# Swinging-bucket rotor for six 50 mL tubes

## Who needs it and why
Hospital and teaching laboratories spin 50 mL conical tubes in a low-speed bench centrifuge. They want the sediment packed at the very bottom of the tube, so the carriers must hang upright at rest and swing level at speed. This is the bare rotor. Rings, shields, cushions and nut come with the centrifuge.

## Goals
- Six tubes per run, 3,000 rpm, at least 1,400 g at the tube floor
- Carriers go in and out by hand, without tools, and stay in through sudden speed changes
- A capped tube swings from upright to level without touching the rotor
- Bare rotor 1.8 kg or less
- Fits flat in a 230 mm autoclave chamber
- Stands by itself on a bench and hangs on an 8 mm wall peg

## Must fit
- **Carrier:** ring 37.7 mm across its shoulders, with two 7.8 mm pins. Loaded mass 200 g, centred 26 mm below the pins; tube floor 76 mm below them.
- **Tube:** 115 mm long with its cap, which is 35 mm across.
- **Spindle:** cone of 15° a side, 22 mm at its wide lower end, 13 mm at the top. A 6 × 26 mm cross pin is centred 3 mm above the wide end.
- **Nut:** seats 26 to 32 mm above the wide end.
- **Room below the wide end:** 25 mm, round a 22 mm shaft.

## Duty and environment
- 20 runs a day, 250 days a year, for ten years
- Mild detergent, 70% ethanol, autoclave at 121 °C

## Safety
- No stress above a third of yield at top speed, with two, four or six carriers loaded
- Balance to ISO 21940-11, G6.3

## Volume
1,500 a year

## Design

## What 3,000 rpm does to a 200 g carrier

Heights below are measured from the wide end of the spindle cone, which is also the flat back of the arms.

The field is 1.118 × 10⁻⁶ × radius (mm) × rpm². For 1,400 g the tube floor must be 139 mm out, so the pins must be at least 63 mm from the axis. Caps set a larger radius. In a level carrier the cap's end lies 115 − 76 = 39 mm inboard of the pins. With pins at 63 mm it would be 24 mm from the axis, where neighbouring 35 mm caps overlap.

I put the pins at 84 mm. The caps then stop 45 mm out, with nearly 15 mm between neighbours for an arm to pass. The tube floor is at 160 mm, which gives 1,610 g.

The carrier's centre of mass runs at 110 mm:

- Pull: 0.2 kg × 0.110 m × (314 rad/s)² = 2,170 N, or about 1,100 N a pin.
- The two pins on one arm pull 30° either side of it. Together they pull 1,880 N along the arm, and each pushes its prong sideways with 540 N.
- Each arm, with its sixth of the hub, adds its own pull: 0.373 kg × 0.0565 m × (314 rad/s)² = 2,080 N.

## Where the arms go, and what they are made of

| Choice | Taken | Alternative | Why the alternative loses |
|---|---|---|---|
| Station | Between two arms | A forked arm behind each station | The level cap comes down to 10.5 mm above the back. An arm there must pass under it; between stations the rib can be 23 mm high |
| Body | One piece | Hub with six bolted arms | Six joints would each carry about 4.0 kN, and any slip would upset the balance |
| Pin seat | Open slot leaning 45° toward the hub | Vertical slot | Nothing over the pin stops a jolt from lifting it out |
| Metal | Nickel-aluminium bronze | Cast aluminium | About 0.8 kg in this shape, but it needs a hard anodised layer, and the pins turn on that layer under load in every run |
| Metal | Nickel-aluminium bronze | Cast 316 stainless | Yield near 205 MPa allows only 68 MPa, and stainless pins tend to gall in it |
| Blank | Investment casting | Milling from bar | A 204 × 54 mm disc weighs 13.4 kg, and most of it becomes chips |
| Blank | Investment casting | Sand casting | The 3 mm webs are too thin to run reliably, and thicker ones add mass |

The bronze is CuAl10 in grade CC333G, which yields at 250 to 280 MPa. A third of the lower figure is 83 MPa. Plain CuAl10 without nickel yields at about 180 MPa and must not be substituted.

## Keeping the pins in

The seat is 8 mm wide for a 7.8 mm pin. It opens upward and toward the hub, so its closed end faces outward and down. Weight and spin each press 45° to one side of that closed end, and neither draws the pin out. The tip reaches back over the pin to 84.5 mm radius, so the pin cannot rise straight up. To remove a ring, the user lifts it and moves it inward.

The cheeks of a station are 38 mm apart, which leaves the ring 0.3 mm of side play. The prongs are 8 mm thick at the top and thicken downward, because the hollow between them is drafted by 5°. At 7.5 mm the seats would reach an estimated 84 MPa, just over the 83 allowed. The extra half millimetre makes a prong 8.5 mm thick at pin height instead of 8.0 mm, and the stress 84 × 8.0 / 8.5 = 79 MPa. A 3 mm web across the bottom of each fork resists the 540 N that pushes each prong away from its partner.

## An arm that is pulled above its middle

The pins pull 28 mm above the back, so they bend the arm as well as stretch it. I check it 30 mm from the axis, just outside the hub blend.

- **Rib alone:** 20.3 mm high and 10.3 mm wide on average. Bending is (1,880 × 18 − 2,080 × 2) / 707 mm³ = 42 MPa. Direct pull is 3,960 / 209 mm² = 19 MPa. The total of 61 MPa leaves only 22 MPa for the stress rise at the root.
- **Rib with a keel below:** the section is 38 mm deep, with about 460 mm² and 51,700 mm⁴. Bending is 70 N·m × 20.4 mm / 51,700 mm⁴ = 28 MPa, and direct pull adds just under 9 MPa. The total is about 36 MPa.

So each arm gets a keel. It is 20 mm deep at the hub and runs out to nothing at 75 mm radius. The room under the cone allows 25 mm. A heel ring ties the keels together, and its 50 mm face is also the foot on which the rotor stands. The rib meets the hub with a 6 mm blend, where the stress rises to a little over double. A rib 9.7 mm wide would total 38 MPa and reach about 84 MPa in the blend, just over the limit. At 10.3 mm the blend comes to 84 × 36 / 38 = 80 MPa.

With two or four carriers, an arm may carry one pin only. Bending at its root then falls to 17 MPa and direct pull to 7 MPa. The pin pulls 8 mm to one side, which adds 1,100 N × 8 mm / 2,100 mm³ = 4 MPa. The total is 28 MPa, before the twist from the pin's 540 N side pull, 28 mm above the back, which is still to be added. With four carriers, two arms still carry both their pins and reach the same 36 MPa as with six. A loaded seat carries the same pull in every case.

A sloping skirt joins the arm roots. It is scalloped back to 32 mm from the axis at each station to save metal.

## Sitting on the spindle

The cone centres the rotor and stops it. The cross pin enters a slot 6.5 mm wide and 32 mm long. The slot is 7.5 mm deep, which leaves 1.5 mm above the pin, so the cone seats first. A 38 mm recess in the heel lets the pin turn freely while the user finds the slot. Cone and slot have 1 mm lead-ins.

The nut bears on a flat boss 28.5 mm above the cone's wide end. The boss shoulder is at 19 mm, just above the rib tops beside it, so a cutter can go round the boss without marking the ribs.

## One casting and its cuts

| Piece or face | Material | Process | What it asks of the shape |
|---|---|---|---|
| Rotor blank | Bronze CuAl10, CC333G | Investment casting | Wax die parted at the back; 2.5° draft, 10° on the keels; filleted junctions; 1 mm stock on fitting faces |
| Back, recess, cone, bore | Same | Turning in one chucking | Cone and recess open from below; prong ends on one circle to grip |
| Boss, tips, cheeks, seats | Same | Milling, indexed by 60° | Seats open to an 8 mm cutter; both cheeks of a station cut in one setting |
| Drive slot and holes | Same | Milling and drilling from the back | Plain cutter sizes |
| Whole rotor | Same | Tumbling, crack test, balancing, proof spin | Six equal arms |

The casting is fed through the boss. The hub is cast solid and the recess is cored, with a 9 mm pad left in its corner, so that metal can still reach the keels as they freeze. Turning removes the pad.

Indexing matters for balance: 0.1 mm of error in one pin radius shifts 200 g by 0.1 mm, or 20 g·mm. G6.3 allows 2,240 g × 0.02 mm = 45 g·mm.

## A peg hole that must not unbalance it

A 9 mm hole through one web takes the 8 mm peg and marks one arm. Two blind holes, 6 mm across and 3.3 mm deep, sit under the prongs of the opposite arm. The peg hole removes 191 mm³ at 82.5 mm; the pair removes 187 mm³ at 85.2 mm. The difference is about 1 g·mm.

## Bought parts and order of fitting

The rotor contains no bought parts and needs no assembly. At the centrifuge the order is rotor, nut, rings, shields with cushions, then tubes, with equal weights opposite.

## Check against the brief

| Target | Verdict |
|---|---|
| Six tubes, 1,400 g | Met: 1,610 g at 3,000 rpm |
| Carriers fitted by hand and held in | Open hooked seats, 0.2 mm pin clearance; to be tested with sudden speed changes |
| Swing without touching | Over 1.5 mm between a level cap and the ribs; full swing to be tested with a gauge carrier |
| 1.8 kg | Missed: 2.24 kg. Heel and keels account for about 0.4 kg |
| 230 mm chamber | Met: 204 mm across the outermost prong corners |
| Stands on a bench | Met: tips at about 42°, from a 25 mm foot radius and a centre of mass 28 mm up |
| 8 mm peg | Met: 9 mm hole |
| Spindle, nut and room below | Met: the boss is at 28.5 mm and the heel uses 20 of the 25 mm |
| A third of yield | Not shown: at minimum yield the estimates, 79 MPa in the seats and up to 80 MPa in the root blends, lie too close to 83. A finite-element calculation for two, four and six carriers, with the nut tightened, must settle them before the wax die is ordered. It must also cover the fork crotches, the web with the peg hole and the hub at its slot. Any section above 83 MPa must be thickened. A prong that breaks at speed throws its carrier, so seats and root blends are to be tested with two, four and six carriers before release |
| G6.3 | About 1 of 45 g·mm as drawn; each casting to be balanced and tested |
| Ten years, 50,000 runs | To be tested for seat wear and fatigue |
| Washing and autoclave | Bare bronze bears them but tarnishes; bleach and ammonia must be kept off |
| 1,500 a year | Open: the foundry and machine shop have yet to confirm this output |

The extra mass is there to bring the arm roots and seats within the stress limit, and I know no cheap way to shed it. Will the buyer take 2.24 kg instead of 1.8 kg? The answer is needed before the wax die is ordered. Feeding is the other risk: the first castings need X-rays at the hub, keel roots and fork crotches.

design.py (build123d, millimetres) builds the pieces and their assembly, and ends with product, the parts list, where each made piece names the folder of its shop programs. Its other words: bodies: what moves as one, the first standing still; order: each copy with the way it comes from, and how far; show: about six seconds of the product at work; stands: false if it is held, hung or bolted down; spins: how it spins; part_of: the larger machine; yearly: how many are made in a year; spec: the ratings, loads, sizes and flows of such a product.

FILE: design.py
"""Six-place swinging bucket rotor for 50 mL carriers: the bare head, one bronze casting."""
from math import cos, radians, sin, tan

from build123d import *


# Stations: the first lies along +X; the back of the arms is z = 0
PLACES = 6
PITCH = 360 / PLACES
GAP = 38  # cheek to cheek
REACH = 99  # axis to the ends of the prongs
HEIGHT, PRONG, BEVEL = 34, 8, 4.5
PIVOT_R, PIVOT_Z = 84, 28
SEAT_D = 8  # the ring's pins, 7.8 across
LEAN = 45  # the seats open toward the hub, so that weight and spin both draw the pins home
NOSE_R = 84.5  # blunt nose of the hook over each pin

# Arms: drawn along +X, and set half a pitch from the stations
ROOT_X, ROOT_HALF, SPREAD = 12, 3.6, 6.3  # the rib starts inside the hub, and widens by this angle
NECK_X, FLARE_R, FLARE = 50, 35, 53.7  # then it flares through this angle into the prongs
RIDGE_Z, RISE = 15, 10  # its top: height at the axis, and slope
TIP_X = 81.5  # where the tips rise from it
WEB, DISH_R, CROTCH_R = 3, 9, 5  # floor of the fork
DISH_DRAFT = 5  # its walls thicken under the seats
WEB_X, WEB_R = 89.5, 54  # hollow edge of that floor
HOLE_D, HOLE_Y = 9, 82.5
BALANCE_D, BALANCE_DEPTH = 6, 3.3  # a blind hole under each prong of the opposite arm offsets the web's hole

# Hub
BOSS_D, BOSS_Z, BOSS_FILLET, EDGE_BREAK = 27.5, 28.5, 2, 0.5
HUB_FOOT_D, HUB_TOP_D, SHOULDER_Z = 37.5, 31.5, 19
ROOT_BLEND = 6  # between hub and rib; broad, to keep this bronze under a third of its yield
SKIRT_TOP, SKIRT_FOOT = (15, 10), (28.5, WEB)  # radius and height at each end of the skirt's slope
SKIRT_R, SKIRT_BLEND = 46, 4
SCALLOP_X, SCALLOP_R = 32, 19
BORE_D, BORE_CHAMFER = 13, 1
CONE_D, CONE_ANGLE = 22, 15  # self-releasing seat for the greased spindle, and its angle a side
RECESS_D, RECESS_FILLET = 38, 1.5  # bored in the heel, with its floor at z = 0; it clears the spindle's drive pin
SLOT_W, SLOT_L, SLOT_DEPTH = 6.5, 32, 7.5  # takes that pin, 6 x 26
LEAD_IN = 1  # at the mouths of cone and slot

# Back: the heel under the hub runs out along each arm as a keel, so that an arm is deepest where it bends most
HEEL, HEEL_FACE_D, KEEL_END = 20, 50, 75
KEEL_W, KEEL_DRAFT, KEEL_FILLET = 10, 10, 1.5
BAY_R = 19  # between two keels

# Casting
MATERIAL, GRADE = "bronze CuAl10", "CC333G"  # the high-tensile grade, CuAl10Fe5Ni5, which yields at 250 to 280 MPa
DRAFT, STOCK, ROUND, BLEND = 2.5, 1, 1.5, 2.5
FEED_PAD = 9  # cast into the corner of the recess, so that the hub feeds keels and arms; it is bored away

TOP = HEIGHT + STOCK
SLOPE = tan(radians(DRAFT))
CONE_SLOPE = tan(radians(CONE_ANGLE))
CONE_Z = (CONE_D - BORE_D) / 2 / CONE_SLOPE
MOUTH = [(CONE_D / 2 + LEAD_IN * (1 - CONE_SLOPE), 0), (CONE_D / 2 - LEAD_IN * CONE_SLOPE, LEAD_IN)]  # the cone's chamfer
UPRIGHT = (Align.CENTER, Align.CENTER, Align.MIN)


def beside(u, v):
    """The point of an arm that lies u along the station beside it, and v off that station's middle."""
    a = radians(PITCH / 2)
    return u * cos(a) + v * sin(a), u * sin(a) - v * cos(a)


def balance_holes():
    """Their places, under the two seats of the arm that points to -Y."""
    x, y = beside(PIVOT_R, GAP / 2 + BALANCE_D)
    return [(-y, -x), (y, -x)]


def dish():
    """The drafted hollow between the two prongs of an arm."""
    wall = GAP / 2 + PRONG
    x, y = beside(REACH + 3 * DISH_R, wall)
    with BuildPart() as hollow:
        with BuildSketch(Plane.XY.offset(WEB)):
            Polygon((wall / sin(radians(PITCH / 2)), 0), (x, -y), (x, y), align=None)
        extrude(amount=HEIGHT)
        draft(hollow.faces().filter_by(Axis.Z, reverse=True), Plane.XY.offset(HEIGHT), -DISH_DRAFT)
        fillet(hollow.edges().group_by(Axis.Z)[0].sort_by(Axis.X)[:2], DISH_R)
        fillet([e for e in hollow.edges() if abs(e.center().Y) < 1 and e.center().X < REACH], CROTCH_R)
    return hollow.part


def arm():
    """One forked arm as cast, with stock on its cheeks, ends and tips."""
    x, y = beside(REACH + STOCK + HEIGHT * SLOPE, GAP / 2 - STOCK - HEIGHT * SLOPE)
    with BuildPart() as fork:
        with BuildSketch():
            with BuildLine():
                rib = PolarLine((ROOT_X, -ROOT_HALF), NECK_X - ROOT_X, -SPREAD, length_mode=LengthMode.HORIZONTAL)
                flare = JernArc(rib @ 1, rib % 1, FLARE_R, -FLARE)
                Polyline(flare @ 1, (x, -y), (x + y * tan(radians(PITCH / 2)), 0), (ROOT_X, 0), rib @ 0)
            make_face()
            mirror(about=Plane.XZ)
        extrude(amount=TOP)
        draft(fork.faces().filter_by(Axis.Z, reverse=True), Plane.XY, DRAFT)
        # Fork web, with its hollow, rounded edge
        with Locations((WEB_X + WEB_R, 0)):
            Cylinder(WEB_R, TOP, align=UPRIGHT, mode=Mode.SUBTRACT)
        add(dish(), mode=Mode.SUBTRACT)
        fillet([e for e in fork.edges(Select.NEW) if e.center().Z < HEIGHT], ROUND)
        # Sloping top, rounded along both sides
        with BuildSketch(Plane.XZ):
            Polygon((0, RIDGE_Z), (TIP_X, RIDGE_Z + TIP_X * tan(radians(RISE))), (TIP_X, TOP), (0, TOP), align=None)
        extrude(amount=GAP, both=True, mode=Mode.SUBTRACT)
        ridge = fork.faces().filter_by(Plane.XY.rotated((0, -RISE, 0)))[0]
        fillet(ridge.edges().filter_by_position(Axis.X, ROOT_X + ROUND, TIP_X - ROUND), ROUND)
    return fork.part


def skirt():
    """The sloping web that ties the arms' roots, scalloped at each station."""
    with BuildPart() as web:
        with BuildSketch(Plane.XZ) as section:
            Polygon((0, 0), (SKIRT_R, 0), (SKIRT_R, WEB), SKIRT_FOOT, SKIRT_TOP, (0, SKIRT_TOP[1]), align=None)
            fillet(section.vertices().sort_by_distance(SKIRT_FOOT)[0], SKIRT_BLEND)
        revolve(axis=Axis.Z)
        with PolarLocations(SCALLOP_X + SCALLOP_R, PLACES):
            Cone(SCALLOP_R, SCALLOP_R + TOP * SLOPE, TOP, align=UPRIGHT, mode=Mode.SUBTRACT)
        fillet(web.edges(Select.NEW).group_by(Axis.Z)[-1], ROUND)
    return web.part


def keels():
    """The heel and its six keels: a drafted star, before the back is sloped."""
    with BuildPart() as star:
        with BuildSketch(Plane.XY.offset(-STOCK)) as plan:
            with PolarLocations(KEEL_END / 2, PLACES, PITCH / 2):
                Rectangle(KEEL_END, KEEL_W)
            fillet(plan.vertices().sort_by_distance((0, 0))[:PLACES], BAY_R)
        extrude(amount=-HEEL)
        draft(star.faces().filter_by(Axis.Z, reverse=True), Plane.XY.offset(-STOCK), -KEEL_DRAFT)
    return star.part


def back(stock=0):
    """All that lies behind the turned back, or behind its stock."""
    with BuildPart() as cut:
        with BuildSketch(Plane.XZ.shift_origin((0, 0, -stock))):
            Polygon((0, -HEEL), (0, -TOP), (2 * REACH, -TOP), (2 * REACH, 0), (KEEL_END, 0), (HEEL_FACE_D / 2, -HEEL), align=None)
        revolve(axis=Axis.Z)
    return cut.part


def spider():
    """Hub, six arms, skirt and keels, blended into one as cast, without the core."""
    with BuildPart() as body:
        Cone(HUB_FOOT_D / 2, HUB_TOP_D / 2, BOSS_Z + STOCK, align=UPRIGHT)
        fork = arm()
        with PolarLocations(0, PLACES, PITCH / 2):
            add(fork)
        fillet(body.edges(Select.NEW).filter_by_position(Axis.Z, WEB / 4, TOP), ROOT_BLEND)
        add(skirt())
        fillet(body.edges(Select.NEW).filter_by_position(Axis.Z, WEB / 4, TOP), BLEND)
        extrude(body.faces().sort_by(Axis.Z)[0], amount=STOCK)
        add(keels())
        fillet(body.faces().filter_by(Plane.XY).sort_by(Axis.Z)[1].inner_wires()[0].edges(), KEEL_FILLET)
        add(back(STOCK), mode=Mode.SUBTRACT)
    return body.part


def station():
    """What is milled away at one station: tips, bevels, ends, cheeks and the two hooked seats."""
    with BuildPart() as cut:
        with BuildSketch(Plane.XZ):
            with Locations(Location((PIVOT_R, PIVOT_Z), LEAN)):
                Circle(SEAT_D / 2)
                Rectangle(SEAT_D, 2 * SEAT_D, align=(Align.CENTER, Align.MIN))
            Polygon((REACH, 0), (REACH + PRONG, 0), (REACH + PRONG, TOP), (PIVOT_R - SEAT_D, TOP), (PIVOT_R, PIVOT_Z),
                    (NOSE_R, PIVOT_Z), (NOSE_R, HEIGHT), (REACH - BEVEL, HEIGHT), (REACH, HEIGHT - BEVEL), align=None)
        extrude(amount=GAP / 2 + 1.5 * PRONG, both=True)
        with Locations((PIVOT_R, 0)):
            Box(GAP, GAP, TOP, align=UPRIGHT)
    return cut.part


def make_rotor():
    with BuildPart() as rotor:
        add(spider())
        add(back(), mode=Mode.SUBTRACT)
        cut = station()
        with PolarLocations(0, PLACES):
            add(cut, mode=Mode.SUBTRACT)
        # Boss, on which the spindle's nut bears, and its shoulder
        with BuildSketch(Plane.XZ) as section:
            r, rim = BOSS_D / 2, HUB_TOP_D / 2 + ROOT_BLEND
            Polygon((r, SHOULDER_Z), (rim, SHOULDER_Z), (rim, TOP), (0, TOP), (0, BOSS_Z),
                    (r - EDGE_BREAK, BOSS_Z), (r, BOSS_Z - EDGE_BREAK), align=None)
            fillet(section.vertices().group_by(Axis.Y)[0].sort_by(Axis.X)[0], BOSS_FILLET)
        revolve(axis=Axis.Z, mode=Mode.SUBTRACT)
        # Recess, spindle cone and bore
        with BuildSketch(Plane.XZ) as section:
            r, wall = BORE_D / 2, RECESS_D / 2
            Polygon((0, -HEEL), (wall + HEEL * SLOPE, -HEEL), (wall, 0), *MOUTH, (r, CONE_Z),
                    (r, BOSS_Z - BORE_CHAMFER), (r + BORE_CHAMFER, BOSS_Z), (0, BOSS_Z), align=None)
            fillet(section.vertices().sort_by_distance((wall, 0))[0], RECESS_FILLET)
        revolve(axis=Axis.Z, mode=Mode.SUBTRACT)
        # Drive slot and its lead-in
        for grow, depth, taper in ((0, SLOT_DEPTH, 0), (2 * LEAD_IN, LEAD_IN, 45)):
            with BuildSketch():
                SlotOverall(SLOT_L + grow, SLOT_W + grow)
            extrude(amount=depth, taper=taper, mode=Mode.SUBTRACT)
        # Hole in one web, and the balancing holes opposite
        with Locations((0, HOLE_Y)):
            Cylinder(HOLE_D / 2, TOP, align=UPRIGHT, mode=Mode.SUBTRACT)
        with Locations(*balance_holes()):
            Cylinder(BALANCE_D / 2, BALANCE_DEPTH, align=UPRIGHT, mode=Mode.SUBTRACT)
    return rotor.part


# In use the centrifuge's spindle holds it, axis upright; on a bench it lies on its heel.
AXIS_Z = 97.75
POSE = Location((0, 0, AXIS_Z), (90, 0, 0))

if __name__ == "__main__":
    assembly = Compound(children=[
        POSE * make_rotor(),  # Rotor-1
    ])

RPM, TUBE_FLOOR_R, SEAT_LOAD, GRAMS = 3000, 160, 1100, 2240
ARM_R, ARM_Z = 56.5, 8  # centre of mass of one arm with its sixth of the hub
ARM_LOAD = round(GRAMS / PLACES * ARM_R * radians(6 * RPM) ** 2 / 1e6, -1)  # its own pull at top speed
SPINDLE = 60  # travel from the spindle's tip to its cone
WEIGHT = round(GRAMS * 9.81e-3, 1)
PULLS = [(SEAT_LOAD, Pos(PIVOT_R + SEAT_D / 2, side * (GAP + PRONG) / 2, PIVOT_Z)) for side in (1, -1)]
PULLS += [(ARM_LOAD, Rot(Z=PITCH / 2) * Pos(ARM_R, 0, ARM_Z))]
LOADS = [(newtons, Plane(POSE * Rot(Z=k * PITCH) * place)) for k in range(PLACES) for newtons, place in PULLS]
ARM = {"grip": "Rotor-1", "at": [0, -RIDGE_Z, AXIS_Z + NECK_X]}
BOSS = {"hold": "Rotor-1", "at": [0, -BOSS_Z, AXIS_Z]}
PIVOT = {"hold": "Rotor-1", "at": [PIVOT_R, -PIVOT_Z, AXIS_Z]}
CARRIER = "trunnion ring with 50 mL shield"


def act(name, mate, hand, by, source, curve):
    """One thing that a user does, with the axis upright. Where the rotor is only held, the hand moves the mate."""
    return {"act": name, "mate": mate, "from": curve[0][0], "to": curve[-1][0], **hand, "by": by, "curve": curve, "source": source}


product = {
    "name": "Six-place swinging bucket rotor, 6 x 50 mL",
    "yearly": 1500,
    "part_of": "bench centrifuge",
    "pieces": {"Rotor": {"folder": "rotor", "material": MATERIAL, "finish": "brass"}},  # bare yellow bronze, with no plating
    "bodies": {"rotor": ["Rotor-1"]},
    "spins": {"axis": [0, -1, 0], "at": [0, 0, AXIS_Z]},  # the one piece turns as a whole, with the centrifuge's spindle
    "stands": False,
    "order": [{"put": ["Rotor-1"]}],
    "show": [{"move": {"spin": PITCH}, "seconds": 1.5}, {"move": {"spin": 1440}, "seconds": 4.5}],
    "spec": {
        "size": [2 * REACH, HEIGHT + HEEL, 2 * AXIS_Z], "grams": GRAMS,
        "rpm": RPM, "rcf": round(1.118e-6 * TUBE_FLOOR_R * RPM**2, -2),  # at the floor of a level tube, beyond the prongs
        "mates": [],
        "wetted": [], "meets": ["water", "ethanol", "autoclave"], "range_c": [4, 121],
        # At top speed all twelve seats and all six arms pull at once
        "loads": [{"on": "Rotor-1", "newtons": newtons, "way": list(at.x_dir), "at": list(at.origin)} for newtons, at in LOADS],
        "acts": [
            act("lift", "bench", ARM, ["weight"], "worked", [[0, 0], [1, WEIGHT], [100, WEIGHT]]),
            act("lower on the spindle", "centrifuge spindle", ARM, ["weight", "drive pin in its slot", "cone on the spindle"], "worked", [[0, -WEIGHT], [SPINDLE - 1, -WEIGHT], [SPINDLE, 0]]),
            act("rotor fix", "spindle nut", BOSS, ["nut on the boss"], "estimated", [[0, 20], [1740, 20], [1800, 2500]]),
            act("bucket hang", CARRIER, PIVOT, ["weight", "grease"], "estimated", [[0, -0.8], [8, -0.8], [8.5, 2]]),
            act("try the swing", CARRIER, PIVOT, ["weight", "grease"], "estimated", [[0, 0], [45, 0.3], [90, 0.5]]),
            act("turn to the next station", "centrifuge spindle", ARM, ["motor bearings"], "estimated", [[0, 30], [5, 20], [PITCH, 20]]),
            act("tube from hole", "50 mL tube in its shield", PIVOT, ["weight"], "estimated", [[0, 0], [1, 1], [100, 0.7]]),
            act("pull off the spindle", "centrifuge spindle", ARM, ["weight", "cone on the spindle", "grease"], "estimated", [[0, 0], [0.2, 30], [1, WEIGHT], [SPINDLE, WEIGHT]]),
        ],
    },
}
